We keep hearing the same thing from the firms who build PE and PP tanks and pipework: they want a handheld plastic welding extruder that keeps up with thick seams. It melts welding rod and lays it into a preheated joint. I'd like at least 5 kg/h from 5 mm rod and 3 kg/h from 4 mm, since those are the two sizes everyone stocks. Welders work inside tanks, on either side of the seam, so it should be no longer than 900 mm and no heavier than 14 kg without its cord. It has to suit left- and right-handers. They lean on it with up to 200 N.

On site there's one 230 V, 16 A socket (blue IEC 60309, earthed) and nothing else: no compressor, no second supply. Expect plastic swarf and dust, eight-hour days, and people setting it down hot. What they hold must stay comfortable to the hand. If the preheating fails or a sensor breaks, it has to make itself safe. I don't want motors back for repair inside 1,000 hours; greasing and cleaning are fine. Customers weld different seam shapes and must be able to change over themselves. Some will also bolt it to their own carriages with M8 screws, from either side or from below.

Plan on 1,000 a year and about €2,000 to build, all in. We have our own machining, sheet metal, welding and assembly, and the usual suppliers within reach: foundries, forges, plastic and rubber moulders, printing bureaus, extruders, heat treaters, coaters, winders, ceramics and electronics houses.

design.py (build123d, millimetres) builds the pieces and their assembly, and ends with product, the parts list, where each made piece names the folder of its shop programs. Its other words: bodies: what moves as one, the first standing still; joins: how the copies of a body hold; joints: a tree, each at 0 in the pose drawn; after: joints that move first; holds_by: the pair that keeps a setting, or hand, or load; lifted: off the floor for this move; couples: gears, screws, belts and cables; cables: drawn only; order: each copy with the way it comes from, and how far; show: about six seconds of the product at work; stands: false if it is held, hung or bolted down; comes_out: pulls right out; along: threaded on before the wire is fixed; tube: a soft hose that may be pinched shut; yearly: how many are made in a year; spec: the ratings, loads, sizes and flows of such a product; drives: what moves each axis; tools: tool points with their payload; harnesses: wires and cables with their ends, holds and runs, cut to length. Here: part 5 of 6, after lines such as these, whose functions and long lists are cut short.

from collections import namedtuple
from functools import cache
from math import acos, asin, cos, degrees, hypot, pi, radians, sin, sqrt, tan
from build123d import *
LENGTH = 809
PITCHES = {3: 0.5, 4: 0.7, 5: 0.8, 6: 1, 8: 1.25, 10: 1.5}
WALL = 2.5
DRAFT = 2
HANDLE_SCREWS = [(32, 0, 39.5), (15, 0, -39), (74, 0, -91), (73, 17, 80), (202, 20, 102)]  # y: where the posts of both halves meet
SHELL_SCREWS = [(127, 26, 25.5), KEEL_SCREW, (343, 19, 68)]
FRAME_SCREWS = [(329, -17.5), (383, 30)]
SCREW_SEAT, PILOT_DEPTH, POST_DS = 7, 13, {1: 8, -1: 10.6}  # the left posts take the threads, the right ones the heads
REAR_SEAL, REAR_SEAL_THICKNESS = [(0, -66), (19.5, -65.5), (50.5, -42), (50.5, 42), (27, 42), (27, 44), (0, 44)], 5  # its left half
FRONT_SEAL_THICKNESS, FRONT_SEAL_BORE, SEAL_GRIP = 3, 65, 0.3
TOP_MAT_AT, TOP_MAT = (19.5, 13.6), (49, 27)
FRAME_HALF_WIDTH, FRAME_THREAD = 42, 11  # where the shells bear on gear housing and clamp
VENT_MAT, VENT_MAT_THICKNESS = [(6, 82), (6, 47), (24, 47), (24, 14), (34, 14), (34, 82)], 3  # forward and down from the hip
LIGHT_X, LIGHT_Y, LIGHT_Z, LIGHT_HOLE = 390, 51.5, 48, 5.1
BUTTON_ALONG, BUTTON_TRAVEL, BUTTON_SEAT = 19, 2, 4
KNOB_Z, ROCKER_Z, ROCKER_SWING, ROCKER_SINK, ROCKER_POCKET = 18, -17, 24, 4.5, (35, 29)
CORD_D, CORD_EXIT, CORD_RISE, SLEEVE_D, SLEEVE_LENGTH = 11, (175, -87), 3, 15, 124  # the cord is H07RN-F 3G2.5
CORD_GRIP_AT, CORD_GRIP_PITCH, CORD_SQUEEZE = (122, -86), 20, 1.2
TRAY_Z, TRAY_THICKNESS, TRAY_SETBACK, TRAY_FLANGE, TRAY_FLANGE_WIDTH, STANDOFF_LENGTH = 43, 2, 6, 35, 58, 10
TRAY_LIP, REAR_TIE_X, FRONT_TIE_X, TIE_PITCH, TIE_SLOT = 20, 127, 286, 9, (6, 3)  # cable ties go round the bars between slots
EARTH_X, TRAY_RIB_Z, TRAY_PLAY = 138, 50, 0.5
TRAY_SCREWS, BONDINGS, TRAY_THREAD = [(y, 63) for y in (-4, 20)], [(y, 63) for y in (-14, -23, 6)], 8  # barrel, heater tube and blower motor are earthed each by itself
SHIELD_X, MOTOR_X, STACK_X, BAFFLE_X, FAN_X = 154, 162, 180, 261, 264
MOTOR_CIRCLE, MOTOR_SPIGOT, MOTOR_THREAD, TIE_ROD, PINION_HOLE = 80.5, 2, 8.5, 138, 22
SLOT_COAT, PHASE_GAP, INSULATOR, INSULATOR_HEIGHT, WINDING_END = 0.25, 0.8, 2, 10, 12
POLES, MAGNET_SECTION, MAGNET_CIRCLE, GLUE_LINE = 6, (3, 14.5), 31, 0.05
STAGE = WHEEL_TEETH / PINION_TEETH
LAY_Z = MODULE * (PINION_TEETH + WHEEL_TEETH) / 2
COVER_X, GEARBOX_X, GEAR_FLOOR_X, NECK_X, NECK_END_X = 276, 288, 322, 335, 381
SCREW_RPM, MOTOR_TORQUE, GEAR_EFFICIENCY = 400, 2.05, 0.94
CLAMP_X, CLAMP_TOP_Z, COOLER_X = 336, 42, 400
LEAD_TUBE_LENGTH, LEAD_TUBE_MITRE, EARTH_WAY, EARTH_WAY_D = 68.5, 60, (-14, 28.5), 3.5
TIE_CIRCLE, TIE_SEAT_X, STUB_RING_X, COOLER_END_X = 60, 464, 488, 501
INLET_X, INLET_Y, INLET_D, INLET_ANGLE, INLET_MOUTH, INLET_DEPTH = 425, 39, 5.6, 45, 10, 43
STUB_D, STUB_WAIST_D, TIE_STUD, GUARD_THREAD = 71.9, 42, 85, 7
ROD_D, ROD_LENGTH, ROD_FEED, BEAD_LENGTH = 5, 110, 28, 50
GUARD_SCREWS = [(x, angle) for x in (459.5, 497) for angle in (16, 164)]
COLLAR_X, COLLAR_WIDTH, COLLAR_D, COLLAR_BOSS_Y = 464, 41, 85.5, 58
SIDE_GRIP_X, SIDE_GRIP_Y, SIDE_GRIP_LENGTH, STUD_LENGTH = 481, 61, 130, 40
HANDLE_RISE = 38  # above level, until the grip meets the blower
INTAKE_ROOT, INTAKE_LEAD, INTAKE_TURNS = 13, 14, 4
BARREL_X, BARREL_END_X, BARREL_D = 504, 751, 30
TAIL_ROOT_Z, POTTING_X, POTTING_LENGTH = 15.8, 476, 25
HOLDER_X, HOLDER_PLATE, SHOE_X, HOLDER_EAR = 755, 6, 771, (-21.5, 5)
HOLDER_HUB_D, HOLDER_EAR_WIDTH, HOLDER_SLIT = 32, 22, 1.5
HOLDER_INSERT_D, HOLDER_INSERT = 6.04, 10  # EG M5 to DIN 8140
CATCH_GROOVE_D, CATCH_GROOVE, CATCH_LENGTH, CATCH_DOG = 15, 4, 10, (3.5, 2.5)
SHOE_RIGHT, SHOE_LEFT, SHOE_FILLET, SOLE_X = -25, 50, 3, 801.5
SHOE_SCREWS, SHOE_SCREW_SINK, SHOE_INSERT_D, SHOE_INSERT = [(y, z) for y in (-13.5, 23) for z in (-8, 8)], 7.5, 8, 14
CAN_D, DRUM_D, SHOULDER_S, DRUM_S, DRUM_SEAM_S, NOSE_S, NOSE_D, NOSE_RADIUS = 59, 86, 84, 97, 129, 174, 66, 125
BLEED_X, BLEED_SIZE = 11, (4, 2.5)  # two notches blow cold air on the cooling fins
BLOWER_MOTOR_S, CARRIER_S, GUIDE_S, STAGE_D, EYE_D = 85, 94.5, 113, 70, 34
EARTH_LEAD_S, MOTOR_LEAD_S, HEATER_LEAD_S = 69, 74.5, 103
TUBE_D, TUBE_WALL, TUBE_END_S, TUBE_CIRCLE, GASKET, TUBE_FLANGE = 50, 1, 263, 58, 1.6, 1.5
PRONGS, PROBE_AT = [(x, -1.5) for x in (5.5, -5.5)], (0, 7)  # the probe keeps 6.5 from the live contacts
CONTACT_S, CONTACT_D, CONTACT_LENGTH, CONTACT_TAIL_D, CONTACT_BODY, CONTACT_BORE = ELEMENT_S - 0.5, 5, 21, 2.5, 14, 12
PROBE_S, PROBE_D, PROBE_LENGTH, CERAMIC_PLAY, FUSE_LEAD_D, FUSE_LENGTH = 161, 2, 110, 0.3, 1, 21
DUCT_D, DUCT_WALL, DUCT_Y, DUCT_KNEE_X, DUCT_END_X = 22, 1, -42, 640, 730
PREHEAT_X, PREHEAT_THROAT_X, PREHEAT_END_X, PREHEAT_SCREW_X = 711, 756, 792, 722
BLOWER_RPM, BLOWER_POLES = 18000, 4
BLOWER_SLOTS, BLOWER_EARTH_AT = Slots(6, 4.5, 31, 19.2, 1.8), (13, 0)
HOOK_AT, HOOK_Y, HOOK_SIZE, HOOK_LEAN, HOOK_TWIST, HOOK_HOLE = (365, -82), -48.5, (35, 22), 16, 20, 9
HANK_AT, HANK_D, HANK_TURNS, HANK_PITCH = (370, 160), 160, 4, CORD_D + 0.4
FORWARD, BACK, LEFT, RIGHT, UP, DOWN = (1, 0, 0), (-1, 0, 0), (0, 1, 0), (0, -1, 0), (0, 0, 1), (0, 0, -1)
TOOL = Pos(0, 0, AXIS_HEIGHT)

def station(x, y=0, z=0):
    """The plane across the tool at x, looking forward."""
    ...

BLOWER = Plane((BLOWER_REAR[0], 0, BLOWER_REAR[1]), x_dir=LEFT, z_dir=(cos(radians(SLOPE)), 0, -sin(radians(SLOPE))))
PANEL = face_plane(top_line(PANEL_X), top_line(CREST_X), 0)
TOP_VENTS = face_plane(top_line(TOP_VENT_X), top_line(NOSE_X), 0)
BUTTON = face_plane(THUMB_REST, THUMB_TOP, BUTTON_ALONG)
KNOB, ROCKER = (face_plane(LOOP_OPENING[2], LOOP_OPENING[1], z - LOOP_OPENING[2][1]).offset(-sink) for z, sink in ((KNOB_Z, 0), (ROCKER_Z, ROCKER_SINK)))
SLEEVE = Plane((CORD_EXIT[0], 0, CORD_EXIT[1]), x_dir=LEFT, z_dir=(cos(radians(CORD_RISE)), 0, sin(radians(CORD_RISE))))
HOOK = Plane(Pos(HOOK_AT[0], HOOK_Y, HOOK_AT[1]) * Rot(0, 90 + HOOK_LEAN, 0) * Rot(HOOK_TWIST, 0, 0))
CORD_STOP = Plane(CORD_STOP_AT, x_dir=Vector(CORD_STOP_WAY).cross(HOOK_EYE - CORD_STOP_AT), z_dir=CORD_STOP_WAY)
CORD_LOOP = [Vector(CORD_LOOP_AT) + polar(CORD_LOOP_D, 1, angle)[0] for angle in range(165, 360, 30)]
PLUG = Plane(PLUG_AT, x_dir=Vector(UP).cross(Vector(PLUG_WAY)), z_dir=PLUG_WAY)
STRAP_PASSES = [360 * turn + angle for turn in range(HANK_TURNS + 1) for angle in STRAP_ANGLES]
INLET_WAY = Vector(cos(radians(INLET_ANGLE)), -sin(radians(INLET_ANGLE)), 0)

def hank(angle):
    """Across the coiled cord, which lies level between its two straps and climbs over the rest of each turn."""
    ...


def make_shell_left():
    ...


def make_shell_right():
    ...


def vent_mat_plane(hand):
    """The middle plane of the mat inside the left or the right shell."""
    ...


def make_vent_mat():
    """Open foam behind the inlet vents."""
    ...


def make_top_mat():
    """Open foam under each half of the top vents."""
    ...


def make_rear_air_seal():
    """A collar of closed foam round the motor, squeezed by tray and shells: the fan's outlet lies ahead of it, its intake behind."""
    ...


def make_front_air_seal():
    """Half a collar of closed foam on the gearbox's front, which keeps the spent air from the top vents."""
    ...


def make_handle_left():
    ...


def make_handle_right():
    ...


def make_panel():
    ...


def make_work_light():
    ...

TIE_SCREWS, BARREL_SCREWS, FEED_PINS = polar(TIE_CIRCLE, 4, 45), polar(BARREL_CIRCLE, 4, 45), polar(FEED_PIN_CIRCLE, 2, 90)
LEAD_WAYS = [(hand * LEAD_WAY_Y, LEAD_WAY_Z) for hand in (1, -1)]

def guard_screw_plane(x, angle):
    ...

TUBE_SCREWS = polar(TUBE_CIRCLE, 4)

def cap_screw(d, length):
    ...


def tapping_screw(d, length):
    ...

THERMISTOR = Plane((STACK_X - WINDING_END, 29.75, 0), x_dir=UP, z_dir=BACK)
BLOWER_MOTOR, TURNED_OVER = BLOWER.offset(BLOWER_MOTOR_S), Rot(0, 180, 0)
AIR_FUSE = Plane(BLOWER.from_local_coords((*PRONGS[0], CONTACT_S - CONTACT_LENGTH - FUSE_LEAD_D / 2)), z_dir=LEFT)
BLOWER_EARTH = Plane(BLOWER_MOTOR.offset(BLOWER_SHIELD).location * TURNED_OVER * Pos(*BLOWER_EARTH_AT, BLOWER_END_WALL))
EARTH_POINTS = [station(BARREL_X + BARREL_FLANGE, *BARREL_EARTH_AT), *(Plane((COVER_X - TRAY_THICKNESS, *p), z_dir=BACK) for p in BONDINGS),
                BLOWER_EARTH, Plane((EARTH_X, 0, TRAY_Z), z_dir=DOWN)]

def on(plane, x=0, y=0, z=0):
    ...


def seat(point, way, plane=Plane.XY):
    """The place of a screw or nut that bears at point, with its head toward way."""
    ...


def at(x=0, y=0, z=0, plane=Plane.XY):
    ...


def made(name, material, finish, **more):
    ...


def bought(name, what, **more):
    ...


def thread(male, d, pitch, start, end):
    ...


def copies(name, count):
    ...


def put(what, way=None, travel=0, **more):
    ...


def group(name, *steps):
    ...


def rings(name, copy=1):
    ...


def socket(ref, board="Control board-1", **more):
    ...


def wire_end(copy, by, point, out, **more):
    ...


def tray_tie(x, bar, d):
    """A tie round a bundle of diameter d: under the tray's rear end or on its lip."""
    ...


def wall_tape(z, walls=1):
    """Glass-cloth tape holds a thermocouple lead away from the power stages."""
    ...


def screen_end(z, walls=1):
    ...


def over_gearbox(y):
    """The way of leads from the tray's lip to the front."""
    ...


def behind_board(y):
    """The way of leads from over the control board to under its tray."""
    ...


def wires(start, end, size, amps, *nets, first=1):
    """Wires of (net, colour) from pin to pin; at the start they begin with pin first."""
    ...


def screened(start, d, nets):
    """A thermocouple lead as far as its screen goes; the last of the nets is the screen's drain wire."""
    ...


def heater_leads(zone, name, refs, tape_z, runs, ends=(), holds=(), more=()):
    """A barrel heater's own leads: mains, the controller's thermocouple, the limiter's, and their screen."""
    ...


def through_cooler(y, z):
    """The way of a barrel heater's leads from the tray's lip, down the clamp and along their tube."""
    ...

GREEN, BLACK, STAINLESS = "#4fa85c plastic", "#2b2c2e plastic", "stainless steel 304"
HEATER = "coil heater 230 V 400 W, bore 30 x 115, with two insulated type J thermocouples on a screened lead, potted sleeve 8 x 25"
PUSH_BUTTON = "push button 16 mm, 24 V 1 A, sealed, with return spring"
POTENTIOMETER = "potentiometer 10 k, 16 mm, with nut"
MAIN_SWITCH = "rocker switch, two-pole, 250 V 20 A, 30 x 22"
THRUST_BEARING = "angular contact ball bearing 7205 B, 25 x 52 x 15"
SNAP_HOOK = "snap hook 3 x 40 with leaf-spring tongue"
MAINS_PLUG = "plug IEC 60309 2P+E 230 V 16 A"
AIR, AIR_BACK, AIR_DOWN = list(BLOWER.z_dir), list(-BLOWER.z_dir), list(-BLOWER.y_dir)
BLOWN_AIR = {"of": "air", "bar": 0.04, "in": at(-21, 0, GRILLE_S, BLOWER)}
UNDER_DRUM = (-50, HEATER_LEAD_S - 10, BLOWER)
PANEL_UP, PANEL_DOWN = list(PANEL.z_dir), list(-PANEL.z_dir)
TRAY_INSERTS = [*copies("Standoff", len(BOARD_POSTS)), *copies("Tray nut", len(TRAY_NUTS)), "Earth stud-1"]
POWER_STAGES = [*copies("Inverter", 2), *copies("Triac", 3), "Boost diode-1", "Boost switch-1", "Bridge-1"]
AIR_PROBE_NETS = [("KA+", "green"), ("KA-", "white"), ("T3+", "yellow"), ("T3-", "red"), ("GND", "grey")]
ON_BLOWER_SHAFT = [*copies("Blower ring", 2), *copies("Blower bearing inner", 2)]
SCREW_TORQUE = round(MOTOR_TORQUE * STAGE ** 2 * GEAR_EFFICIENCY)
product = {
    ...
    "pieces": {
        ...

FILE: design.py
        **made("Impeller sleeve", "aluminium 6061-T6", "aluminium"),
        **made("Impeller spacer", "aluminium 6061-T6", "aluminium"),
        **made("Element socket", "ceramic steatite", "white ceramic"),
        **made("Socket contact", "phosphor bronze", "phosphor bronze"),
        **made("Element prong", STAINLESS, "stainless steel"),
        **made("Element core", "ceramic C410", "white ceramic"),
        **made("Element coil", "kanthal FeCrAl", "steel"),
        **made("Coil link", "kanthal FeCrAl", "steel"),
        **made("Coil tail", "kanthal FeCrAl", "steel"),
        **made("Mica sleeve", "mica sheet", "#c9a55c plastic"),
        **made("Tube gasket", "silicone", "#2b2c2e plastic"),
        **made("Tube flange", STAINLESS, "stainless steel"),
        **made("Heater tube", STAINLESS, "stainless steel"),
        **made("Tube lip", STAINLESS, "stainless steel"),
        **made("Duct cap", STAINLESS, "stainless steel"),
        **made("Duct collar", STAINLESS, "stainless steel"),
        **made("Duct riser", STAINLESS, "stainless steel"),
        **made("Duct pipe", STAINLESS, "stainless steel"),
        **made("Duct clamp", STAINLESS, "stainless steel"),
        **made("Preheat nozzle", STAINLESS, "stainless steel"),
        **made("Stand", "aluminium A356", "nickel"),
        **made("Cord sleeve", "rubber EPDM", "black rubber"),
        **made("Cord grip", "PA6", BLACK),
        **bought("Winding thermistor", "NTC thermistor 10 k, sleeved, with leads", material="plastic", finish="black plastic"),
        **bought("Rear heater", HEATER + ", short tail", material="stainless steel", finish="stainless steel", grams=130),
        **bought("Front heater", HEATER + ", long tail", material="stainless steel", finish="stainless steel", grams=135),
        **bought("Air probe", "sheathed two-point thermocouple type K, 2 x 110, insulated junctions 12 apart, screened lead", material="stainless steel", finish="stainless steel", grams=3),
        **bought("Element spring", "crest-to-crest wave spring 38 x 45, Inconel X-750, 10 free, 15 N/mm", material="nickel alloy", finish="stainless steel", grams=5, flexible=True),
        **bought("Contact clip", "DIN6799 1.9", finish="stainless steel", flexible=True),
        **bought("Air fuse", "thermal fuse 250 V 15 A, opens at 240 C, 4 x 11, sleeved", material="brass", finish="nickel", grams=1),
        **bought("Display", "graphic LCD 128 x 96, 3.3 V, with white and red backlight", material="glass", finish="#7f8174 plastic", grams=12),
        **bought("Inverter", "power module STGIPS10K60T, 600 V 10 A, insulated base", material="plastic", finish="black plastic", grams=13),
        **bought("Triac", "triac BTA16-600B, 600 V 16 A, insulated tab", material="plastic", finish="black plastic", grams=2),
        **bought("Bridge", "bridge rectifier GBU8J, 600 V 8 A", material="plastic", finish="black plastic", grams=4),
        **bought("Boost diode", "silicon carbide diode C3D06060F, 600 V 6 A, insulated case", material="plastic", finish="black plastic", grams=2),
        **bought("Boost switch", "MOSFET IPA60R120P7, 600 V 26 A, insulated case", material="plastic", finish="black plastic", grams=2),
        **bought("Drive button body", PUSH_BUTTON, material="plastic", finish=BLACK, grams=8),
        **bought("Drive button", PUSH_BUTTON, material="plastic", finish="#4a4b4d plastic", grams=1),
        **bought("Potentiometer", POTENTIOMETER, material="steel", finish="zinc steel", grams=7),
        **bought("Potentiometer shaft", POTENTIOMETER, material="steel", finish="steel", grams=2),
        **bought("Main switch", MAIN_SWITCH, material="plastic", finish="black plastic", grams=14),
        **bought("Main rocker", MAIN_SWITCH, material="plastic", finish="black plastic", grams=3),
        **bought("Work light", "LED 5", finish="clear"),
        **bought("Plug", MAINS_PLUG, material="plastic", finish="#2f7fe0 plastic", grams=95),
        **bought("Plug cap", MAINS_PLUG, material="plastic", finish="#d4d6d8 plastic", grams=25),
        **bought("Lead grommet", "rubber grommet for a 5 mm hole", material="rubber EPDM", finish="black rubber", flexible=True),
        **bought("Cord strap", "hook-and-loop strap 16 x 150", material="plastic", finish=BLACK, grams=2),
        **bought("Cord hook", SNAP_HOOK, material="stainless steel", finish="stainless steel", grams=4),
        **bought("Hook tongue", SNAP_HOOK, material="stainless spring steel 301", finish="stainless steel", flexible=True),
        **bought("Cord stop", "cord clip 10 to 12 mm with screw", material="plastic", finish=BLACK, grams=5),
        **bought("Wave washer", "wave spring washer 15 x 21 for a 608 bearing, 40 N", material="spring steel", finish="blackened steel", flexible=True),
        **bought("Motor front bearing outer", "BEARING 6001"),
        **bought("Motor front bearing inner", "BEARING 6001"),
        **bought("Motor rear bearing outer", "BEARING 608"),
        **bought("Motor rear bearing inner", "BEARING 608"),
        **bought("Blower bearing outer", "BEARING 625"),
        **bought("Blower bearing inner", "BEARING 625"),
        **bought("Grease nipple", "grease nipple DIN 71412 A M6", material="steel", finish="zinc steel", grams=3, threads=[thread(True, 6, 1, (0, 0, 0), (0, 0, -5.5))]),
        **bought("Thrust bearing outer", THRUST_BEARING, material="steel", finish="steel", grams=90),
        **bought("Thrust bearing inner", THRUST_BEARING, material="steel", finish="steel", grams=45),
        **bought("Output seal", "radial shaft seal DIN 3760 AS 32 x 52 x 7, FKM", material="rubber FKM", finish="black rubber", grams=14),
        **bought("Output bearing outer", "BEARING 6004"),
        **bought("Output bearing inner", "BEARING 6004"),
        **bought("Layshaft front bearing outer", "BEARING 6000"),
        **bought("Layshaft front bearing inner", "BEARING 6000"),
        **bought("Layshaft rear bearing outer", "BEARING 608"),
        **bought("Layshaft rear bearing inner", "BEARING 608"),
        **bought("Layshaft key", "parallel key DIN 6885 A 4 x 4 x 8", material="steel", finish="steel"),
        **bought("Output key", "parallel key DIN 6885 A 6 x 6 x 14", material="steel", finish="steel"),
        **bought("Cover dowel", "ISO2338 4x12"),
        **bought("Stator pin", "ISO2338 3x6"),
        **bought("Neck pin", "ISO2338 6x14"),
        **bought("Sleeve pin", "ISO2338 3x12"),
        **bought("Welding rod", "PE welding rod 5 mm", material="HDPE", finish="black plastic", prop=True),
        **bought("Melt strand", "molten PE welding rod", material="HDPE", finish="black plastic", prop=True),
        # Screws in tapped metal are set with threadlocker, those on barrel and hot-air parts with anti-seize paste, and earth screws dry
        **bought("Earth stud", "STUD M4x12"),
        **bought("Earth washer", "serrated lock washer DIN 6798 A 4.3", material="steel", finish="zinc steel"),
        **bought("Tube washer", "spring lock washer DIN 127 B 3", material="stainless steel", finish="stainless steel"),
        **bought("Earth nut", "ISO4032 M4"),
        **bought("Standoff", "STANDOFF M3x10"),
        **bought("Tray nut", "CLINCH M3"),
        **bought("Inverter screw", "ISO4762 M3x10"),
        **bought("Triac screw", "ISO4762 M3x6"),
        **bought("Rectifier screw", "ISO4762 M3x8"),
        **bought("Sink screw", "ISO10642 M3x8"),
        **bought("Tube insert", "INSERT M3x6"),
        **bought("Handle screw", "TAPPING 3.5x19"),
        **bought("Shell screw", "TAPPING 3.5x19"),
        **bought("Display screw", "TAPPING 2.2x6.5"),
        **bought("Nose screw", "TAPPING 2.9x25"),
        **bought("Saddle screw", "ISO4762 M3x14"),
        **bought("Saddle nut", "ISO10511 M3"),
        **bought("Earth screw", "ISO4762 M4x8"),
        **bought("Cord grip screw", "TAPPING 2.9x9.5"),
        **bought("Frame screw", "ISO4762 M4x12", finish="stainless steel"),
        **bought("Tray screw", "ISO4762 M4x8"),
        **bought("Board screw", "ISO4762 M3x6"),
        **bought("Hall screw", "ISO4762 M3x8"),
        **bought("Motor tie rod", f"ROD M5x{TIE_ROD}"),
        **bought("Motor nut", "ISO7040 M5"),
        **bought("Cover screw", "ISO4762 M5x20"),
        **bought("Clamp bolt", "ISO4762 M6x35"),
        **bought("Tie stud", f"ROD M6x{TIE_STUD}"),
        **bought("Tie nut", "ISO4032 M6"),
        **bought("Barrel screw", "ISO4762 M6x20", finish="stainless steel"),
        **bought("Jacket screw", "ISO4762 M4x16", finish="stainless steel"),
        **bought("Jacket nut", "ISO4032 M4", finish="stainless steel"),
        **bought("Guard screw", "ISO10642 M3x8", finish="stainless steel"),
        **bought("Grip stud", "ISO4017 M10x40"),
        **bought("Holder screw", "ISO4762 M5x25", finish="stainless steel"),
        **bought("Holder washer", "ISO7089 M5", finish="stainless steel"),
        **bought("Holder insert", "wire thread insert DIN 8140 M5 x 10, stainless", material="stainless steel", finish="stainless steel", grams=0.6,
                 threads=[thread(male, d, PITCHES[5], (0, 0, 0), (0, 0, HOLDER_INSERT)) for male, d in ((True, HOLDER_INSERT_D), (False, 5))]),
        **bought("Catch screw", "set screw with dog point ISO 4028 M5 x 10, stainless", material="stainless steel", finish="stainless steel", grams=1,
                 threads=[thread(True, 5, PITCHES[5], (0, 0, CATCH_LENGTH), (0, 0, CATCH_DOG[1]))]),
        **bought("Shoe screw", "ISO4762 M4x16", finish="stainless steel"),
        **bought("Shoe insert", "threaded insert, M4 in M8 x 14, stainless", material="stainless steel", finish="stainless steel", grams=3.5,
                 threads=[thread(male, d, PITCHES[d], (0, 0, 0), (0, 0, SHOE_INSERT)) for male, d in ((True, SHOE_INSERT_D), (False, 4))]),
        **bought("Bracket screw", "ISO4762 M4x10"),
        **bought("Blower bolt", "ISO4762 M4x22", finish="stainless steel"),
        **bought("Blower nut", "ISO10511 M4"),
        **bought("Blower motor screw", "ISO4762 M3x8"),
        **bought("Impeller nut", "ISO10511 M4", finish="stainless steel"),
        **bought("Tube screw", "ISO4762 M3x8", finish="stainless steel"),
        **bought("Collar screw", "ISO4762 M4x16", finish="stainless steel"),
        **bought("Collar nut", "ISO4032 M4", finish="stainless steel"),
        **bought("Duct clamp screw", "ISO4762 M3x30", finish="stainless steel"),
        **bought("Duct clamp nut", "ISO4032 M3", finish="stainless steel"),
        **bought("Nozzle lock screw", "ISO4762 M4x6", finish="stainless steel"),
        **bought("Stand screw", "ISO7380 M8x20", finish="stainless steel"),
    },
    "bodies": {
        "frame": ["Gear housing-1"],
        "screw": ["Extruder screw-1", "Output shaft-1", "Output wheel-1", "Output key-1", "Output bearing inner-1", "Thrust bearing inner-1"],
        "layshaft": ["Layshaft-1", "First wheel-1", "Layshaft key-1", "Layshaft rear bearing inner-1", "Layshaft front bearing inner-1"],
        "rotor": ["Motor shaft-1", "Motor fan-1", "Rotor core-1", *copies("Rotor magnet", POLES), *copies("Balance ring", 2), "Sensor magnet-1",
                  "Motor front bearing inner-1", "Motor rear bearing inner-1"],
        "blower rotor": ["Blower motor shaft-1", "Blower magnet-1", *ON_BLOWER_SHAFT, *copies("Impeller", 2), "Impeller sleeve-1", "Impeller spacer-1", "Impeller nut-1"],
        "collar": ["Handle collar-1"],
        "side grip": ["Side grip-1", "Grip stud-1"],
        "shoe": ["Shoe holder-1", "Welding shoe-1", "Holder screw-1", "Holder washer-1", "Holder insert-1", *copies("Shoe screw", 4), *copies("Shoe insert", 4)],
        "catch": ["Catch screw-1"],
        "preheat nozzle": ["Preheat nozzle-1"],
        "lock screw": ["Nozzle lock screw-1"],
        "button": ["Drive button-1"],
        "knob": ["Potentiometer shaft-1", "Speed knob-1"],
        "rocker": ["Main rocker-1"],
        "rod": ["Welding rod-1"],
        "melt": ["Melt strand-1"],
    },
    "joins": [
        *[[a, b, "press"] for a, b in (
            ("Output wheel-1", "Output shaft-1"), ("Output bearing inner-1", "Output shaft-1"), ("Thrust bearing inner-1", "Output shaft-1"),
            ("First wheel-1", "Layshaft-1"), ("Layshaft rear bearing inner-1", "Layshaft-1"), ("Motor front bearing outer-1", "Gear cover-1"),
            ("Stator pin-1", "Motor frame-1"), ("Speed knob-1", "Potentiometer shaft-1"))],
        ["Stator core-1", "Motor frame-1", "press"],  # the frame is shrunk on hot
        *[[c, "Motor shaft-1", "press"] for c in ("Motor front bearing inner-1", "Motor fan-1", "Rotor core-1", *copies("Balance ring", 2), "Motor rear bearing inner-1")],
        *[[c, "Rotor core-1", "glue"] for c in copies("Rotor magnet", POLES)],
        ["Sensor magnet-1", "Motor shaft-1", "glue"],
        ["Layshaft front bearing inner-1", "Layshaft-1", "glue"],  # retaining compound
        *[[c, other, "glue"] for c in copies("Stator insulator", 2) for other in ("Stator core-1", "Motor winding-1")],  # impregnating varnish
        ["Winding thermistor-1", "Motor winding-1", "glue"],
        ["Work light-1", "Shell left-1", "glue"],
        ["Work light-2", "Shell right-1", "glue"],
        *[[c, "Shell left-1", "glue"] for c in ("Vent mat-1", "Top mat-1")],
        *[[c, "Shell right-1", "glue"] for c in ("Vent mat-2", "Top mat-2")],
        ["Rear air seal-1", "Motor frame-1", "press"],
        *[[c, "Gear housing-1", "glue"] for c in copies("Front air seal", 2)],  # self-adhesive
        *[[c, "Gear housing-1", "press"] for c in ("Output bearing outer-1", "Thrust bearing outer-1", "Output seal-1", "Layshaft front bearing outer-1", *copies("Neck pin", 2), *copies("Cover dowel", 2))],
        *[[c, "Cooling body-1", "press"] for c in copies("Sleeve pin", 2)],
        *[[c, "Board tray-1", "press"] for c in TRAY_INSERTS],  # self-clinching: the sheet flows into their grooves
        *[[c, "Control board-1", "solder"] for c in POWER_STAGES],
        *[[c, "Blower motor shaft-1", "press"] for c in ON_BLOWER_SHAFT],
        *[[c, "Blower motor case-1", "press"] for c in ("Blower stator-1", "Blower motor shield-1", "Blower bearing outer-1")],  # the case is shrunk on hot
        ["Blower magnet-1", "Blower motor shaft-1", "glue"],
        ["Blower bearing outer-2", "Blower motor shield-1", "glue"],
        ["Blower winding-1", "Blower stator-1", "glue"],  # impregnating varnish
        *[[c, "Blower nose-1", "press"] for c in copies("Tube insert", 4)],  # knurled, and melted in
        *[[c, "Element core-1", "glue"] for c in (*copies("Element prong", 2), *copies("Element coil", 6))],  # ceramic cement for 1200 C
        *[[f"Coil link-{k}", f"Element coil-{k + end}", "weld"] for k in range(1, 6) for end in (0, 1)],  # resistance welds
        *[[f"Coil tail-{k}", c, "weld"] for k, coil in ((1, 6), (2, 1)) for c in (f"Element coil-{coil}", f"Element prong-{k}")],
        ["Air probe-1", "Element socket-1", "glue"],  # ceramic cement for 1200 C
        ["Element socket-1", "Blower nose-1", "glue"],  # silicone adhesive for 300 C
        *[[f"Contact clip-{k}", f"Socket contact-{k}", "snap"] for k in (1, 2)],
        *[[c, "Element socket-1", "glue"] for c in copies("Socket contact", 2)],  # a soft bead of the same round the tail alone: the fingers stay free
        ["Air fuse-1", "Socket contact-1", "weld"],  # resistance weld
        *[[c, "Duct cap-1", "weld"] for c in ("Duct collar-1", "Duct riser-1")],  # TIG
        ["Duct pipe-1", "Duct riser-1", "weld"],  # TIG
        *[["Heater tube-1", c, "weld"] for c in ("Tube flange-1", "Tube lip-1")],  # laser
        *[[c, "Barrel-1", "press"] for c in ("Rear heater-1", "Front heater-1")],  # the coils are twisted open and spring shut on it
        ["Heater jacket-1", "Rear heater-1", "clamp"],
        ["Heater jacket-2", "Front heater-1", "clamp"],
        *[[f"Heater jacket-{k}", f"Jacket ring-{k}", "clamp"] for k in (1, 2)],
        ["Duct collar-1", "Heater tube-1", "clamp"],
        *[[c, "Heater jacket-2", "clamp"] for c in copies("Duct clamp", 2)],
        ["Side grip-1", "Grip stud-1", "overmould"],
        *[[f"Blower filter-{k}", f"Blower grille-{k}", "press"] for k in (1, 2)],
        *[[c, "Blower housing-1", "snap"] for c in copies("Blower grille", 2)],
        ["Display window-1", "Panel-1", "glue"],
        ["Display-1", "Display board-1", "solder"],
        *[["Cord hook-1", c, "linked"] for c in ("Stand-1", "Cord stop-1")],
    ],
    "joints": [
        {"name": "screw", "type": "hinge", "on": "frame", "moves": "screw", "at": at(NECK_END_X), "axis": FORWARD},
        {"name": "layshaft", "type": "hinge", "on": "frame", "moves": "layshaft", "at": at(GEAR_FLOOR_X, 0, LAY_Z), "axis": FORWARD},
        {"name": "motor", "type": "hinge", "on": "frame", "moves": "rotor", "at": at(COVER_X), "axis": FORWARD},
        {"name": "blower", "type": "hinge", "on": "frame", "moves": "blower rotor", "at": at(z=BLOWER_MOTOR_S, plane=BLOWER), "axis": AIR},
        {"name": "side handle", "type": "hinge", "on": "frame", "moves": "collar", "at": at(SIDE_GRIP_X), "axis": FORWARD, "range": [-180 - HANDLE_RISE, HANDLE_RISE],
         "after": {"grip lock": 360}, "holds_by": ["Grip stud-1", "Barrel guard-1"], "lifted": True},
        {"name": "grip lock", "type": "screw", "on": "collar", "moves": "side grip", "at": at(SIDE_GRIP_X, COLLAR_BOSS_Y), "axis": LEFT, "pitch": 1.5, "range": [0, 13 * 360], "comes_out": True},
        {"name": "nozzle lock", "type": "screw", "on": "preheat nozzle", "moves": "lock screw", "at": at(PREHEAT_SCREW_X, DUCT_Y, -DUCT_D / 2), "axis": DOWN, "pitch": 0.7, "range": [0, 8 * 360], "comes_out": True},
        {"name": "preheat nozzle", "type": "slide", "on": "frame", "moves": "preheat nozzle", "at": at(PREHEAT_X, DUCT_Y), "axis": FORWARD, "range": [0, 105],
         "comes_out": True, "after": {"nozzle lock": 360}, "holds_by": ["Nozzle lock screw-1", "Duct pipe-1"]},
        {"name": "shoe swivel", "type": "turn-slide", "on": "frame", "moves": "shoe", "at": at(HOLDER_X), "axis": FORWARD, "range": [0, 60], "comes_out": True,
         "after": {"nozzle lock": 360, "preheat nozzle": 105, "shoe catch": 3 * 360}, "holds_by": ["Shoe holder-1", "Melt nozzle-1"]},
        {"name": "shoe catch", "type": "screw", "on": "shoe", "moves": "catch", "at": at(HOLDER_X + HOLDER_EAR[1], 0, HOLDER_HUB_D / 2), "axis": UP, "pitch": PITCHES[5],
         "range": [0, 11 * 360], "comes_out": True},
        {"name": "drive button", "type": "slide", "on": "frame", "moves": "button", "at": at(plane=BUTTON), "axis": list(-BUTTON.z_dir), "range": [0, BUTTON_TRAVEL],
         "holds_by": ["Drive button-1", "Drive button body-1"]},
        {"name": "speed knob", "type": "hinge", "on": "frame", "moves": "knob", "at": at(plane=KNOB), "axis": list(-KNOB.z_dir), "range": [-135, 135],
         "holds_by": ["Potentiometer shaft-1", "Potentiometer-1"]},
        {"name": "main switch", "type": "hinge", "on": "frame", "moves": "rocker", "at": at(plane=ROCKER), "axis": LEFT, "range": [0, ROCKER_SWING],
         "holds_by": ["Main rocker-1", "Main switch-1"]},
        {"name": "rod feed", "type": "slide", "on": "frame", "moves": "rod", "at": at(INLET_X, INLET_Y), "axis": list(INLET_WAY), "range": [-20, ROD_FEED], "comes_out": True, "holds_by": "load"},
        {"name": "melt flow", "type": "slide", "on": "frame", "moves": "melt", "at": at(SHOE_X), "axis": FORWARD, "range": [0, BEAD_LENGTH + 5], "comes_out": True, "holds_by": "load"},
    ],
    "couples": [
        {"follows": "layshaft", "drive": "screw", "ratio": -STAGE, "between": ["Layshaft-1", "Output wheel-1"]},
        {"follows": "motor", "drive": "layshaft", "ratio": -STAGE, "between": ["Motor shaft-1", "First wheel-1"]},
    ],
    "drives": [  # design figures of windings and gearing
        {"joint": "screw", "by": ["Stator core-1", "Rotor core-1"], "rated": SCREW_TORQUE, "peak": 1.5 * SCREW_TORQUE, "speed": 6 * SCREW_RPM, "brake": False},
        {"joint": "blower", "by": ["Blower stator-1", "Blower magnet-1"], "rated": 0.05, "peak": 0.1, "speed": 6 * BLOWER_RPM, "brake": False},
    ],
    "tools": [{"on": "Welding shoe-1", "at": at(SOLE_X), "payload_kg": 0.1}],  # one minute's output
    "order": [
        put("Gear housing-1"),
        put("Neck pin-1", LEFT, 20),
        put("Neck pin-2", RIGHT, 20),
        put(copies("Cover dowel", 2), BACK, 20),
        put("Grease nipple-1", DOWN, 20),
        put(rings("Layshaft front bearing"), BACK, 60),
        group("output shaft", put("Output shaft-1"), put(rings("Thrust bearing"), BACK, 75)),
        put("@output shaft", FORWARD, 100),
        put(rings("Output bearing"), BACK, 60),
        put("Output seal-1", FORWARD, 20),
        put("Output key-1", path=[[0, 6, 0], [-50, 0, 0]]),
        put("Output wheel-1", BACK, 50),
        group("layshaft", put("Layshaft-1"), put("Layshaft key-1", DOWN, 15), put("First wheel-1", BACK, 30), put(rings("Layshaft rear bearing"), BACK, 15)),
        put("@layshaft", BACK, 60),
        group("rotor core", put("Rotor core-1"), put(copies("Rotor magnet", POLES), BACK, 75)),
        group("rotor",
              put("Motor shaft-1"),
              put(rings("Motor front bearing"), BACK, 145),
              put("Motor fan-1", BACK, 135),
              put("Balance ring-2", BACK, 110),
              put("@rotor core", BACK, 110),
              put("Balance ring-1", BACK, 40),
              put(rings("Motor rear bearing"), BACK, 25)),
        group("stator",
              put("Stator core-1"),
              put("Stator insulator-1", BACK, 20),
              put("Stator insulator-2", FORWARD, 20),
              put("Motor winding-1", in_place="wound"),
              put("Winding thermistor-1", BACK, 10)),
        group("motor frame", put("Motor frame-1"), put("@stator", FORWARD, 120), put("Stator pin-1", LEFT, 15)),
        group("motor",
              put("Gear cover-1"),
              put("Wave washer-2", FORWARD, 20),
              put("@rotor", BACK, 40),
              put("Fan baffle-1", BACK, 135),
              put("@motor frame", BACK, 135),
              group("motor shield", put("Motor shield-1"), put("Wave washer-1", FORWARD, 15)),
              put("@motor shield", BACK, 25),
              put(copies("Motor tie rod", 4), BACK, 140),
              put(copies("Motor nut", 4), BACK, 15),
              put("Sensor magnet-1", BACK, 15),
              put("Hall board-1", BACK, 15),
              put(copies("Hall screw", 2), BACK, 15)),
        put("@motor", BACK, 40),
        put(copies("Cover screw", 4), FORWARD, 110),
        put("Rear air seal-1", BACK, 130),
        put("Front air seal-1", LEFT, 60),
        put("Front air seal-2", RIGHT, 60),
        put("Clamp right-1", RIGHT, 70),
        put("Clamp left-1", LEFT, 70),
        put(copies("Clamp bolt", 2), LEFT, 80),
        put(copies("Tie stud", 4), FORWARD, 20),
        put("Cooling body-1", FORWARD, 80),
        *[put(f"Tie nut-{k + 1}", path=[[12, 0, 0], [0, y, z]]) for k, (y, z) in enumerate(TIE_SCREWS)],
        put(copies("Sleeve pin", 2), FORWARD, 60),
        put("Feed sleeve-1", FORWARD, 60),
        put("Throat ring-1", FORWARD, 20),
        put(copies("Lead tube", 2), FORWARD, 110),
        put("Extruder screw-1", FORWARD, 150),
        put("Heat break-1", FORWARD, 260),
        put("Barrel-1", FORWARD, 260),
        put("Earth washer-1", FORWARD, 280),
        put([*copies("Barrel screw", 4), "Earth screw-1"], FORWARD, 280),
        put("Rear heater-1", FORWARD, 290),
        put("Jacket ring-1", FORWARD, 130),
        put("Heater jacket-1", FORWARD, 250),
        put("Front heater-1", FORWARD, 290),
        put("Jacket ring-2", FORWARD, 20),
        put("Heater jacket-2", FORWARD, 130),
        put(copies("Jacket screw", 6), RIGHT, 30),
        put(copies("Jacket nut", 6), LEFT, 30),
        put("Barrel guard-1", FORWARD, 310),
        *[put(f"Guard screw-{k + 1}", guard_screw_plane(*p).z_dir, 20) for k, p in enumerate(GUARD_SCREWS)],
        put("Handle collar-1", FORWARD, 300),
        put("Melt nozzle-1", FORWARD, 30),
        group("shoe", put("Welding shoe-1"), put(copies("Shoe insert", 4), BACK, 25), put("Shoe holder-1", BACK, 20), put(copies("Shoe screw", 4), BACK, 40),
              put("Holder insert-1", UP, 25)),
        put("@shoe", FORWARD, 40),
        put("Holder washer-1", DOWN, 20),
        put("Holder screw-1", DOWN, 40),
        put("Catch screw-1", UP, 25),
        put("Stand-1", DOWN, 30),
        put(copies("Stand screw", 4), DOWN, 90),
        put("Blower bracket-1", UP, 30),
        put(copies("Bracket screw", 2), UP, 30),
        group("tray", put("Board tray-1"), put(TRAY_INSERTS[:-1], DOWN, 20), put("Earth stud-1", UP, 20), put(copies("Heat sink", 2), DOWN, 20), put(copies("Sink screw", 4), UP, 20)),
        put("@tray", UP, 60),
        put(copies("Earth washer", 4)[1:], BACK, 160),
        put([*copies("Tray screw", 2), *copies("Earth screw", 4)[1:]], BACK, 160),
        group("control board", put("Control board-1"), put(POWER_STAGES[:-1], DOWN, 15), put("Bridge-1", DOWN, 15)),
        put("@control board", UP, 50),
        put([*copies("Board screw", 5), *copies("Inverter screw", 4), *copies("Triac screw", 3), *copies("Rectifier screw", 3)], UP, 50),
        *[put(c, path=[[0, 0, -12], [0, -60, 0]]) for c in ("Earth washer-6", "Earth nut-1")],
        group("blower",
              put("Blower housing-1"),
              put("Blower saddle-1", AIR_DOWN, 40),
              put(copies("Saddle screw", 2), AIR_DOWN, 35),
              put(copies("Saddle nut", 2), path=[list(BLOWER.y_dir * 8), list(BLOWER.z_dir * 70)]),
              group("blower stator", put("Blower stator-1"), put("Blower winding-1", in_place="wound")),
              group("blower rotor",
                    put("Blower motor shaft-1"),
                    *[put(c, AIR_BACK, 60) for c in ("Blower ring-1", "Blower magnet-1", "Blower ring-2")],
                    put(rings("Blower bearing"), AIR, 60),
                    put(rings("Blower bearing", 2), AIR_BACK, 15)),
              group("blower motor",
                    put("Blower motor case-1"),
                    put("Lead grommet-1", AIR_DOWN, 10),
                    put("@blower stator", AIR_BACK, 60),
                    put("@blower rotor", AIR_BACK, 110),
                    *[put(c, AIR_BACK, 15) for c in ("Blower motor shield-1", "Earth washer-5", "Earth screw-5")]),
              group("blower stages",
                    put("Blower carrier-1"),
                    put("@blower motor", AIR_BACK, 60),
                    put(copies("Blower motor screw", 2), AIR, 50),
                    put("Impeller sleeve-1", AIR, 55),
                    put("Impeller-1", AIR, 45),
                    put("Impeller spacer-1", AIR, 35),
                    put("Blower guide-1", AIR, 35),
                    put("Impeller-2", AIR, 30),
                    put("Impeller nut-1", AIR, 15)),
              put("@blower stages", AIR, 110),
              group("socket", put("Element socket-1"), put([*copies("Socket contact", 2), "Air probe-1"], AIR, 25), put(copies("Contact clip", 2), AIR_DOWN, 15)),
              group("blower nose", put("Blower nose-1"), put(copies("Tube insert", 4), AIR, 15), put("@socket", AIR, 25), put("Air fuse-1", AIR_BACK, 40)),
              put("@blower nose", AIR, 20),
              put(copies("Nose screw", 4), AIR, 60),
              put("Tube gasket-1", AIR, 15),
              put("Tube washer-1", AIR, 15),
              *[group(f"prong {k}", put(f"Element prong-{k}"), put(f"Coil tail-{k}", AIR, 10)) for k in (1, 2)],
              group("element",
                    put("Element core-1"),
                    put(copies("Element coil", 6), AIR_BACK, 100),
                    put(copies("Coil link", 5)[::2], AIR_BACK, 15),
                    put(copies("Coil link", 5)[1::2], AIR, 15),
                    *[put(f"@prong {k}", AIR, 100) for k in (1, 2)]),
              put("@element", AIR, 100),
              put("Mica sleeve-1", AIR, 100),
              put("Element spring-1", AIR, 15),
              group("heater tube", put("Tube flange-1"), put("Heater tube-1", AIR, 10), put("Tube lip-1", AIR, 10)),
              put("@heater tube", AIR, 100),
              put(copies("Tube screw", 4), AIR, 100)),
        put("@blower", UP, 80),
        put("Blower bolt-1", RIGHT, 60),
        put("Blower nut-1", LEFT, 60),
        group("panel",
              put("Panel-1"),
              put("Display window-1", PANEL_UP, 10),
              put("Key mat-1", PANEL_DOWN, 15),
              group("display", put("Display board-1"), put("Display-1", PANEL_UP, 10)),
              put("@display", PANEL_DOWN, 15),
              put(copies("Display screw", 4), PANEL_DOWN, 15)),
        group("left handle",
              put("Handle left-1"),
              put("@panel", RIGHT, 70),
              put(["Drive button body-1", "Drive button-1"], RIGHT, 40),
              put(["Potentiometer-1", "Potentiometer shaft-1"], RIGHT, 40),
              put(["Main switch-1", "Main rocker-1"], RIGHT, 40),
              put("Cord sleeve-1", RIGHT, 40)),
        group("left shell", put("Shell left-1"), put("Work light-1", path=[[-10, 0, 0], [0, -80, 0]]), put(["Vent mat-1", "Top mat-1"], RIGHT, 60), put("@left handle", RIGHT, 80)),
        put("@left shell", LEFT, 110),
        put(["Cord hook-1", "Hook tongue-1", "Cord stop-1"], turn={"at": at(HOOK_SIZE[1] / 2, plane=HOOK), "axis": list(HOOK.z_dir), "angle": -90},
            path=[list(HOOK.y_dir * 7.5), list(HOOK.x_dir * 45 - HOOK.y_dir * 17)]),
        put(copies("Cord strap", 2), LEFT, 40),  # wrapped round the cord once it is coiled
        put(["Plug-1", "Plug cap-1"], LEFT, 40),
        put("Cord grip-1", RIGHT, 60),
        put(copies("Cord grip screw", 2), RIGHT, 60),
        put("Handle right-1", RIGHT, 80),
        put(copies("Handle screw", 5), RIGHT, 70),
        group("right shell", put("Shell right-1"), put("Work light-2", path=[[-10, 0, 0], [0, 80, 0]]), put(["Vent mat-2", "Top mat-2"], LEFT, 60)),
        put("@right shell", RIGHT, 80),
        put([*copies("Shell screw", 3), "Frame screw-3", "Frame screw-4"], RIGHT, 70),
        put(["Frame screw-1", "Frame screw-2"], LEFT, 40),
        put("Speed knob-1", path=[list(KNOB.z_dir * 12), [0, -60, 0]]),
        *[group(f"grille {k}", put(f"Blower grille-{k}"), put(f"Blower filter-{k}", way, 10)) for k, way in ((1, RIGHT), (2, LEFT))],
        put("@grille 1", LEFT, 20),
        put("@grille 2", RIGHT, 20),
        group("duct", put("Duct cap-1"), put("Duct collar-1", AIR_BACK, 15), put("Duct riser-1", AIR, 20), put("Duct pipe-1", FORWARD, 20)),
        put("@duct", path=[list(BLOWER.z_dir * 33), [35, -80, 40]]),
        put("Collar screw-1", RIGHT, 40),
        put("Collar nut-1", LEFT, 40),
        put("Duct clamp-1", UP, 60),
        put("Duct clamp-2", DOWN, 40),
        put("Duct clamp screw-1", UP, 50),
        put("Duct clamp nut-1", DOWN, 30),
        put("Preheat nozzle-1", FORWARD, 110),
        put("Nozzle lock screw-1", DOWN, 25),
        group("side grip", put("Grip stud-1"), put("Side grip-1", LEFT, 40)),  # the stud lies in the mould
        put("@side grip", LEFT, 40),
        put("Welding rod-1", -INLET_WAY, 30),
        put("Melt strand-1", FORWARD, 70),
    ],

    # Supply: 230 V, 16 A from the plug through the two-pole main switch to the control board; earth on the tray's stud.
    # Control board: 1310 W, drawn as a sine, for the 380 V link of drive motor (3.4 A a phase) and blower motor (0.4 A); air element 230 V 6.7 A through
    # one pole of the limiter's relay and a thermal fuse; two barrel heaters 230 V 1.7 A each through its other pole; 3650 W and 15.9 A in all. Two work lights
    # 20 mA, and 5 V to the display board, which reads the six thermocouples, the drive button and the potentiometer.
    "harnesses": [
        {"name": "Mains cord", "after": "Plug cap-1",
         "ends": {"plug": wire_end("Plug cap-1", "mould", at(z=-36, plane=PLUG), -PLUG.z_dir),  # screw terminals and a cord clamp inside the plug
                  "strip": {"by": "strip", "at": at(CORD_GRIP_AT[0] - 18, 0, CORD_GRIP_AT[1]), "along": BACK},
                  "switch": wire_end("Main switch-1", "flag 6.3", at(-6, 0, -26, ROCKER), -ROCKER.x_dir, row=LEFT, pitch=11),
                  "earth": wire_end("Earth stud-1", "ring M4", at(EARTH_X, 0, TRAY_Z), BACK, row=DOWN)},
         "holds": {**{f"strap {k}": {"by": f"Cord strap-{1 + k % 2}", "at": at(plane=hank(angle)), "along": list(hank(angle).z_dir)} for k, angle in enumerate(STRAP_PASSES)},
                   "stop": {"by": "Cord stop-1", "at": at(plane=CORD_STOP), "along": list(-CORD_STOP.z_dir)},
                   "sleeve tip": {"by": "Cord sleeve-1", "at": at(z=SLEEVE_LENGTH - 8, plane=SLEEVE), "along": list(-SLEEVE.z_dir)},
                   "sleeve root": {"by": "Cord sleeve-1", "at": at(z=-8, plane=SLEEVE), "along": list(-SLEEVE.z_dir)},
                   "grip": {"by": "Cord grip-1", "at": at(CORD_GRIP_AT[0], CORD_SQUEEZE / 2, CORD_GRIP_AT[1]), "along": BACK},
                   "tape": {"by": "tape", "on": "Shell left-1", "at": at(116, 31.5, -35), "along": UP}},
         "runs": [["plug", 119, at(y=-8, plane=hank(65)), "strap 0"],
                  *[[f"strap {k}", round(radians(end - start) * HANK_D / 2), *(at(plane=hank(angle)) for angle in range(start + 20, end - 10, 20)), f"strap {k + 1}"]
                    for k, (start, end) in enumerate(zip(STRAP_PASSES, STRAP_PASSES[1:]))],
                  [f"strap {len(STRAP_PASSES) - 1}", 370, at(305, 80, -94), at(298, 8, -95), *(at(*p) for p in CORD_LOOP), "stop"],
                  ["stop", 66, at(324, -4, -84), "sleeve tip", SLEEVE_LENGTH, "sleeve root", 45, "grip", 18, "strip"],
                  ["strip", 77, at(94, 0, -74), at(110, 0, -50), "switch"],
                  ["strip", 87, at(94, 6, -72), at(108, 20, -56), "tape", 96, at(114, 24, 0), at(109, 8, 26), "earth"]],
         "cables": [{"kind": "3x2.5 rubber cable", "d": CORD_D, "from": "plug", "to": "strip",
                     "cores": [["L", "1", "1", "brown", 16], ["N", "2", "2", "blue", 16], ["PE", "3", "3", "green-yellow", 0]]}],
         "wires": [*wires("strip", "switch", "2.5 mm2", 16, ("L", "brown"), ("N", "blue")), ["PE", "strip.3", "earth.1", "2.5 mm2 green-yellow"]]},
        {"name": "Switched mains", "after": "@left shell",
         "ends": {"board": socket("J1", out=UP),
                  "switch": wire_end("Main switch-1", "flag 6.3", at(6, 0, -26, ROCKER), ROCKER.x_dir, row=LEFT, pitch=11)},
         "runs": [["board", 150, at(132, -24, 84), at(114, -18, 82), at(103, -17, 68), at(105, -14, 40), at(113, -3, 10), "switch"]],
         "wires": wires("board", "switch", "2.5 mm2 PTFE", 16, ("L1", "brown"), ("N1", "blue"))},
        {"name": "Motor leads", "after": "Earth nut-1",
         "ends": {"board": socket("J2", keyed="only this socket is in reach"), "motor": wire_end("Motor winding-1", "lead", at(STACK_X - WINDING_END, -5, 29), BACK, row=LEFT)},
         "holds": {"tie": tray_tie(REAR_TIE_X, -1, 5)},
         "runs": [["board", 118, at(150, 5, 85), at(134, 3, 80), *behind_board(-5), "tie", 47, at(SHIELD_X, -5, 27), "motor"]],
         "wires": wires("board", "motor", "AWG20 600 V", 3.4, ("MU", "black"), ("MV", "red"), ("MW", "white"))},
        {"name": "Rotor sensor leads", "after": "Earth nut-1",
         "ends": {"board": socket("J4"), "motor": socket("J1", "Hall board-1")},
         "holds": {"tie": tray_tie(REAR_TIE_X, 2, 3)},
         "runs": [["board", 150, at(180, 36, 69), at(150, 26, 70), *behind_board(16), "tie", 70, at(137, 18, 33), at(131, 10, 15), at(127, -2, 6), "motor"]],
         "wires": wires("board", "motor", "AWG26 PTFE", 0.02, ("+5VP", "red"), ("PGND", "black"), ("HA", "yellow"), ("HB", "green"), ("HC", "blue"), ("NTC", "white"))},
        {"name": "Thermistor leads", "after": "Hall board-1",
         "ends": {"board": socket("J2", "Hall board-1"), "thermistor": wire_end("Winding thermistor-1", "lead", at(z=2, plane=THERMISTOR), BACK, row=UP)},
         "runs": [["board", 65, at(128, 18, -8), at(150, 27, -3), "thermistor"]],
         "wires": wires("board", "thermistor", "AWG26 PTFE", 0, ("NTC", "white"), ("PGND", "black"))},
        {"name": "Blower leads", "after": "Blower nut-1",
         "ends": {"board": socket("J3", fitted_in_place=True, keyed="blue housing"),
                  "motor": wire_end("Blower winding-1", "lead", at(0, 1 - BLOWER_SLOTS.floor_d / 2, MOTOR_LEAD_S, BLOWER), AIR_DOWN, row=LEFT),
                  "tray": wire_end("Board tray-1", "ring M4", at(plane=EARTH_POINTS[3]), UP, row=BACK, fitted_in_place=True),
                  "shield": wire_end("Blower motor shield-1", "ring M4", at(plane=BLOWER_EARTH), AIR_DOWN, row=AIR_BACK, after="Earth screw-5")},
         "holds": {"tie": tray_tie(FRONT_TIE_X, 0, 3.6), "fork": {"at": at(0, -42, MOTOR_LEAD_S - 1.5, BLOWER), "along": list(BLOWER.y_dir)}},
         "runs": [["board", 85, at(222, 3, 84), at(255, 0, 79), "tie", 95, *over_gearbox(0), "fork", 28, "motor"], ["tray", 23, at(272, 4, 84), "tie"],
                  ["fork", 80, *(at(*p, BLOWER) for p in ((0, -27.5, EARTH_LEAD_S), (-3, -22, 60), (-11, -21, 40), (-13, -20, 27))), "shield"]],
         "wires": [*wires("board", "motor", "AWG22 PTFE", 0.4, ("BU", "black"), ("BV", "red"), ("BW", "white")), ["PE", "tray.1", "shield.1", "AWG18 PTFE green-yellow"]]},
        # The heaters' mains leads end in ferrules, and their thermocouples in crimped contacts that unlatch from the plug, so that each draws out with its heater
        {"name": "Air heater leads", "after": "Blower nut-1",
         "ends": {"mains": socket("J5", out=FORWARD, fitted_in_place=True), "input": socket("J4", "Display board-1", fitted_in_place=True), "strip": screen_end(90.5, 2),
                  "probe": wire_end("Air probe-1", "lead", at(*PROBE_AT, PROBE_S, BLOWER), AIR_BACK, row=LEFT),
                  "fuse": wire_end("Air fuse-1", "weld", at(z=FUSE_LENGTH - 1, plane=AIR_FUSE), AIR_DOWN, after="Air fuse-1"),
                  "contact": wire_end("Socket contact-2", "weld", at(*PRONGS[1], CONTACT_S - CONTACT_LENGTH, BLOWER), AIR_BACK, after="Air fuse-1"),
                  "tray": wire_end("Board tray-1", "ring M4", at(plane=EARTH_POINTS[2]), UP, row=BACK, fitted_in_place=True),
                  "tube": wire_end("Tube flange-1", "ring M3", at(*TUBE_SCREWS[3], NOSE_S + GASKET, BLOWER), BLOWER.y_dir, row=AIR_BACK, after="Tube flange-1")},
         "holds": {"tape": wall_tape(90.5, 2), "left tie": tray_tie(FRONT_TIE_X, 2, 2.8), "right tie": tray_tie(FRONT_TIE_X, -2, 4.5),
                   "drum": {"by": "glue", "on": "Blower housing-1", "at": at(0, -DRUM_D / 2, HEATER_LEAD_S - 2.5, BLOWER),  # silicone, which seals the hole
                            "along": list(BLOWER.y_dir + BLOWER.z_dir), "after": "@blower nose"},
                   "nose fork": {"at": at(0, -24, 143, BLOWER), "along": list(BLOWER.y_dir * 3 + BLOWER.z_dir)}},
         "runs": [["input", 38, at(147, 24, 76), "strip", 22, "tape", 108, at(250, 24, 83), "left tie"],
                  ["left tie", 114, *over_gearbox(18), at(3, *UNDER_DRUM), "drum"],
                  ["mains", 51, at(258, -17, 70), "right tie"], ["tray", 24, at(272, -23, 84), "right tie"],
                  ["right tie", 116, *over_gearbox(-17), at(-2, *UNDER_DRUM), "drum", 52, *(at(0, -37.7, s, BLOWER) for s in (HEATER_LEAD_S + 10, DRUM_SEAM_S + 2)), "nose fork"],
                  ["nose fork", 42, at(14, -14, 152, BLOWER), "fuse"], ["nose fork", 31, "contact"], ["nose fork", 40, at(0, -14, 160, BLOWER), "tube"],
                  ["nose fork", 40, at(0, -4, 145, BLOWER), "probe"]],
         "cables": [screened("probe", 2.8, AIR_PROBE_NETS)],
         "wires": [["AIR", "mains.1", "fuse.1", "AWG16 PTFE brown", 6.7], ["N1", "mains.2", "contact.1", "AWG16 PTFE blue", 6.7],
                   ["PE", "tray.1", "tube.1", "AWG16 PTFE green-yellow"], *wires("strip", "input", "AWG28 PTFE", 0, *AIR_PROBE_NETS)]},
        heater_leads(1, "Rear heater", ("J6", "J3"), 94,
                     [["inputs", 50, at(134, 25, 76), "strip"], ["tape", 112, at(250, 17, 88), "tie"], ["mains", 80, at(250, -24, 76), at(256, -4, 86), "tie"],
                      {"via": ["tie", 203, *through_cooler(*LEAD_WAYS[0]), "heater"], "cover": "sleeve"}]),
        heater_leads(2, "Front heater", ("J7", "J5"), 101,
                     [["inputs", 74, at(114, 27, 74), at(140, 33, 85), "strip"], ["tape", 124, at(203, 25, 93), at(245, 8, 93), "tie"], ["mains", 70, at(254, -34, 72), at(262, -16, 84), "tie"],
                      {"via": ["tie", 188, *through_cooler(*LEAD_WAYS[1]), "fork"], "cover": "sleeve"},
                      ["fork", 14, "heater"], ["tray", 22, at(273, -13, 83), "tie"],
                      ["fork", 73, *(at(x, *EARTH_WAY) for x in (POTTING_X - 2, STUB_RING_X - 6, COOLER_END_X)), at(BARREL_X + 8, -20, 26), "barrel"]],
                     ends={"tray": wire_end("Board tray-1", "ring M4", at(plane=EARTH_POINTS[1]), UP, row=BACK, fitted_in_place=True),
                           "barrel": wire_end("Barrel-1", "ring M4", at(plane=EARTH_POINTS[0]), (0, -1, 3), row=FORWARD, after="Earth screw-1")},
                     holds={"fork": {"at": at(POTTING_X - 14, *LEAD_WAYS[1]), "along": FORWARD}},
                     more=[["PE", "tray.1", "barrel.1", "AWG18 PTFE green-yellow"]]),
        *[{"name": f"{side.capitalize()} light leads", "after": "@left shell",
           "ends": {"board": socket(ref, keyed="either socket serves"), "light": wire_end(f"Work light-{n}", "solder", at(LIGHT_X - 4, k * LIGHT_Y, LIGHT_Z), BACK, row=LEFT, pitch=2.5)},
           "holds": {"tape": {"by": "tape", "on": "Board tray-1", "at": at(COVER_X - TRAY_THICKNESS - 1, TRAY_SCREWS[0][0], 71), "along": RIGHT}} if k < 0 else {},
           "runs": [["board", *way, at(268, k * 36, 71), at(285, k * 44, 56), at(310, k * 43, 48), at(345, k * 38, 46), at(372, k * 46, 48), "light"]],
           "wires": wires("board", "light", "AWG26", 0.02, (f"LED{n}", "red"), ("LED-", "black"))}
          for side, n, ref, k, way in (("left", 1, "J10", 1, [150]), ("right", 2, "J11", -1, [50, at(264, 25, 75), at(268, 7, 74.5), "tape", 160, at(268, -15, 71)]))],
        {"name": "Display cable", "after": "Main rocker-1",
         "ends": {"board": socket("J12", after="@left shell"), "display": socket("J1", "Display board-1")},
         "runs": [["board", 115, at(246, 23, 76), at(205, 18, 76), at(170, 18, 80), "display"]],
         "wires": wires("board", "display", "AWG26 PTFE", 0.4, ("+5V", "red"), ("GND", "black"), ("TO_DRIVE", "yellow"), ("FROM_DRIVE", "green"),
                        ("AIR_ON", "blue"), ("H1_ON", "violet"), ("H2_ON", "grey"), ("LAMP", "white"), ("SAFE", "orange"))},
        {"name": "Control leads", "after": "Main rocker-1",
         "ends": {"board": socket("J2", "Display board-1"),
                  "button": wire_end("Drive button body-1", "solder", at(8, 0, -18, BUTTON), BUTTON.x_dir, row=LEFT, pitch=3),
                  "speed": wire_end("Potentiometer-1", "solder", at(8, 0, -8, KNOB), KNOB.x_dir, row=LEFT, pitch=2.5)},
         "holds": {"fork": {"at": at(102, -8, 72), "along": (-1, 0, -1)}},
         "runs": [["board", 18, "fork"], ["fork", 52, at(90, -4, 68), "button"], ["fork", 52, at(99, -4, 55), "speed"]],
         "wires": [*wires("board", "button", "AWG26", 0.01, ("RUN", "white")),
                   *wires("board", "speed", "AWG26", 0.01, ("+3V3", "red"), ("SPEED", "yellow"), ("GND", "black"), first=2),
                   ["GND", "speed.3", "button.2", "AWG26 black", 0.01]]},
    ],
    "show": [
        {"move": {"main switch": ROCKER_SWING, "grip lock": 360}, "seconds": 0.5},
        {"move": {"side handle": -180}, "seconds": 1.2},
        {"move": {"grip lock": 0, "speed knob": 135, "blower": 1440}, "seconds": 0.7},
        {"light": True, "seconds": 0.3},
        {"move": {"drive button": BUTTON_TRAVEL, "blower": 2160}, "seconds": 0.3},
        {"move": {"screw": -360 * ROD_FEED / INTAKE_LEAD, "blower": 9360, "rod feed": ROD_FEED, "melt flow": 40}, "seconds": 3, "steady": True},
    ],
    "stands": False,  # handheld; it is set down on the stand's bar and the handle's heel
    "spec": {
        "size": [LENGTH, None, None],
        "grams": 12200,
        "volts": 230, "watts": 3680,
        "mates": [["Clamp left-1", "M8"], ["Clamp right-1", "M8"]],
        "hot": {"Rear heater-1": 260, "Front heater-1": 260, **dict.fromkeys([*copies("Element coil", 6), *copies("Coil link", 5), *copies("Coil tail", 2)], 600)},
        "loads": [{"joint": "screw", "newton_metres": SCREW_TORQUE}, {"in": "Barrel-1", "bar": 150},
                  {"on": "Welding shoe-1", "newtons": 200, "way": BACK}, {"on": "Side grip-1", "newtons": 200, "way": FORWARD}],
        "flows": [{**BLOWN_AIR, "out": at(PREHEAT_END_X - 12, DUCT_Y + 3.5), "bore": 4},
                  *[{**BLOWN_AIR, "out": at(x, -42, DRUM_SEAM_S - BLEED_SIZE[1] / 2, BLOWER), "bore": 1.5} for x in (-BLEED_X, BLEED_X)]],
    },
}


if __name__ == "__main__":
    assembly = Compound(children=[
        TOOL * make_shell_left(),  # Shell left-1
        TOOL * make_shell_right(),  # Shell right-1
        TOOL * make_handle_left(),  # Handle left-1
        TOOL * make_handle_right(),  # Handle right-1
        *[seat((x, y - SCREW_SEAT, z), RIGHT) * tapping_screw(3.5, 19) for x, y, z in HANDLE_SCREWS],  # Handle screw
        *[seat((x, y - SCREW_SEAT, z), RIGHT) * tapping_screw(3.5, 19) for x, y, z in SHELL_SCREWS],  # Shell screw
        *[seat((x, k * (FRAME_HALF_WIDTH + 3), z), (0, k, 0)) * cap_screw(4, 12) for k in (1, -1) for x, z in FRAME_SCREWS],  # Frame screw
        *[on(station(LIGHT_X, y, LIGHT_Z)) * make_work_light() for y in (LIGHT_Y, -LIGHT_Y)],  # Work light
        *[on(vent_mat_plane(hand), z=-VENT_MAT_THICKNESS / 2) * make_vent_mat() for hand in (1, -1)],  # Vent mat
        *[on(TOP_VENTS, z=-WALL) * Rot(-hand * DRAFT, 0, 0) * Pos(TOP_MAT_AT[0], hand * TOP_MAT_AT[1], -VENT_MAT_THICKNESS) * make_top_mat() for hand in (1, -1)],  # Top mat
        on(station(BAFFLE_X - REAR_SEAL_THICKNESS - 0.5)) * make_rear_air_seal(),  # Rear air seal-1
        *[p * make_front_air_seal() for p in (on(station(CLAMP_X - FRONT_SEAL_THICKNESS)), on(station(CLAMP_X)) * TURNED_OVER)],  # Front air seal
        on(PANEL) * make_panel(),  # Panel-1
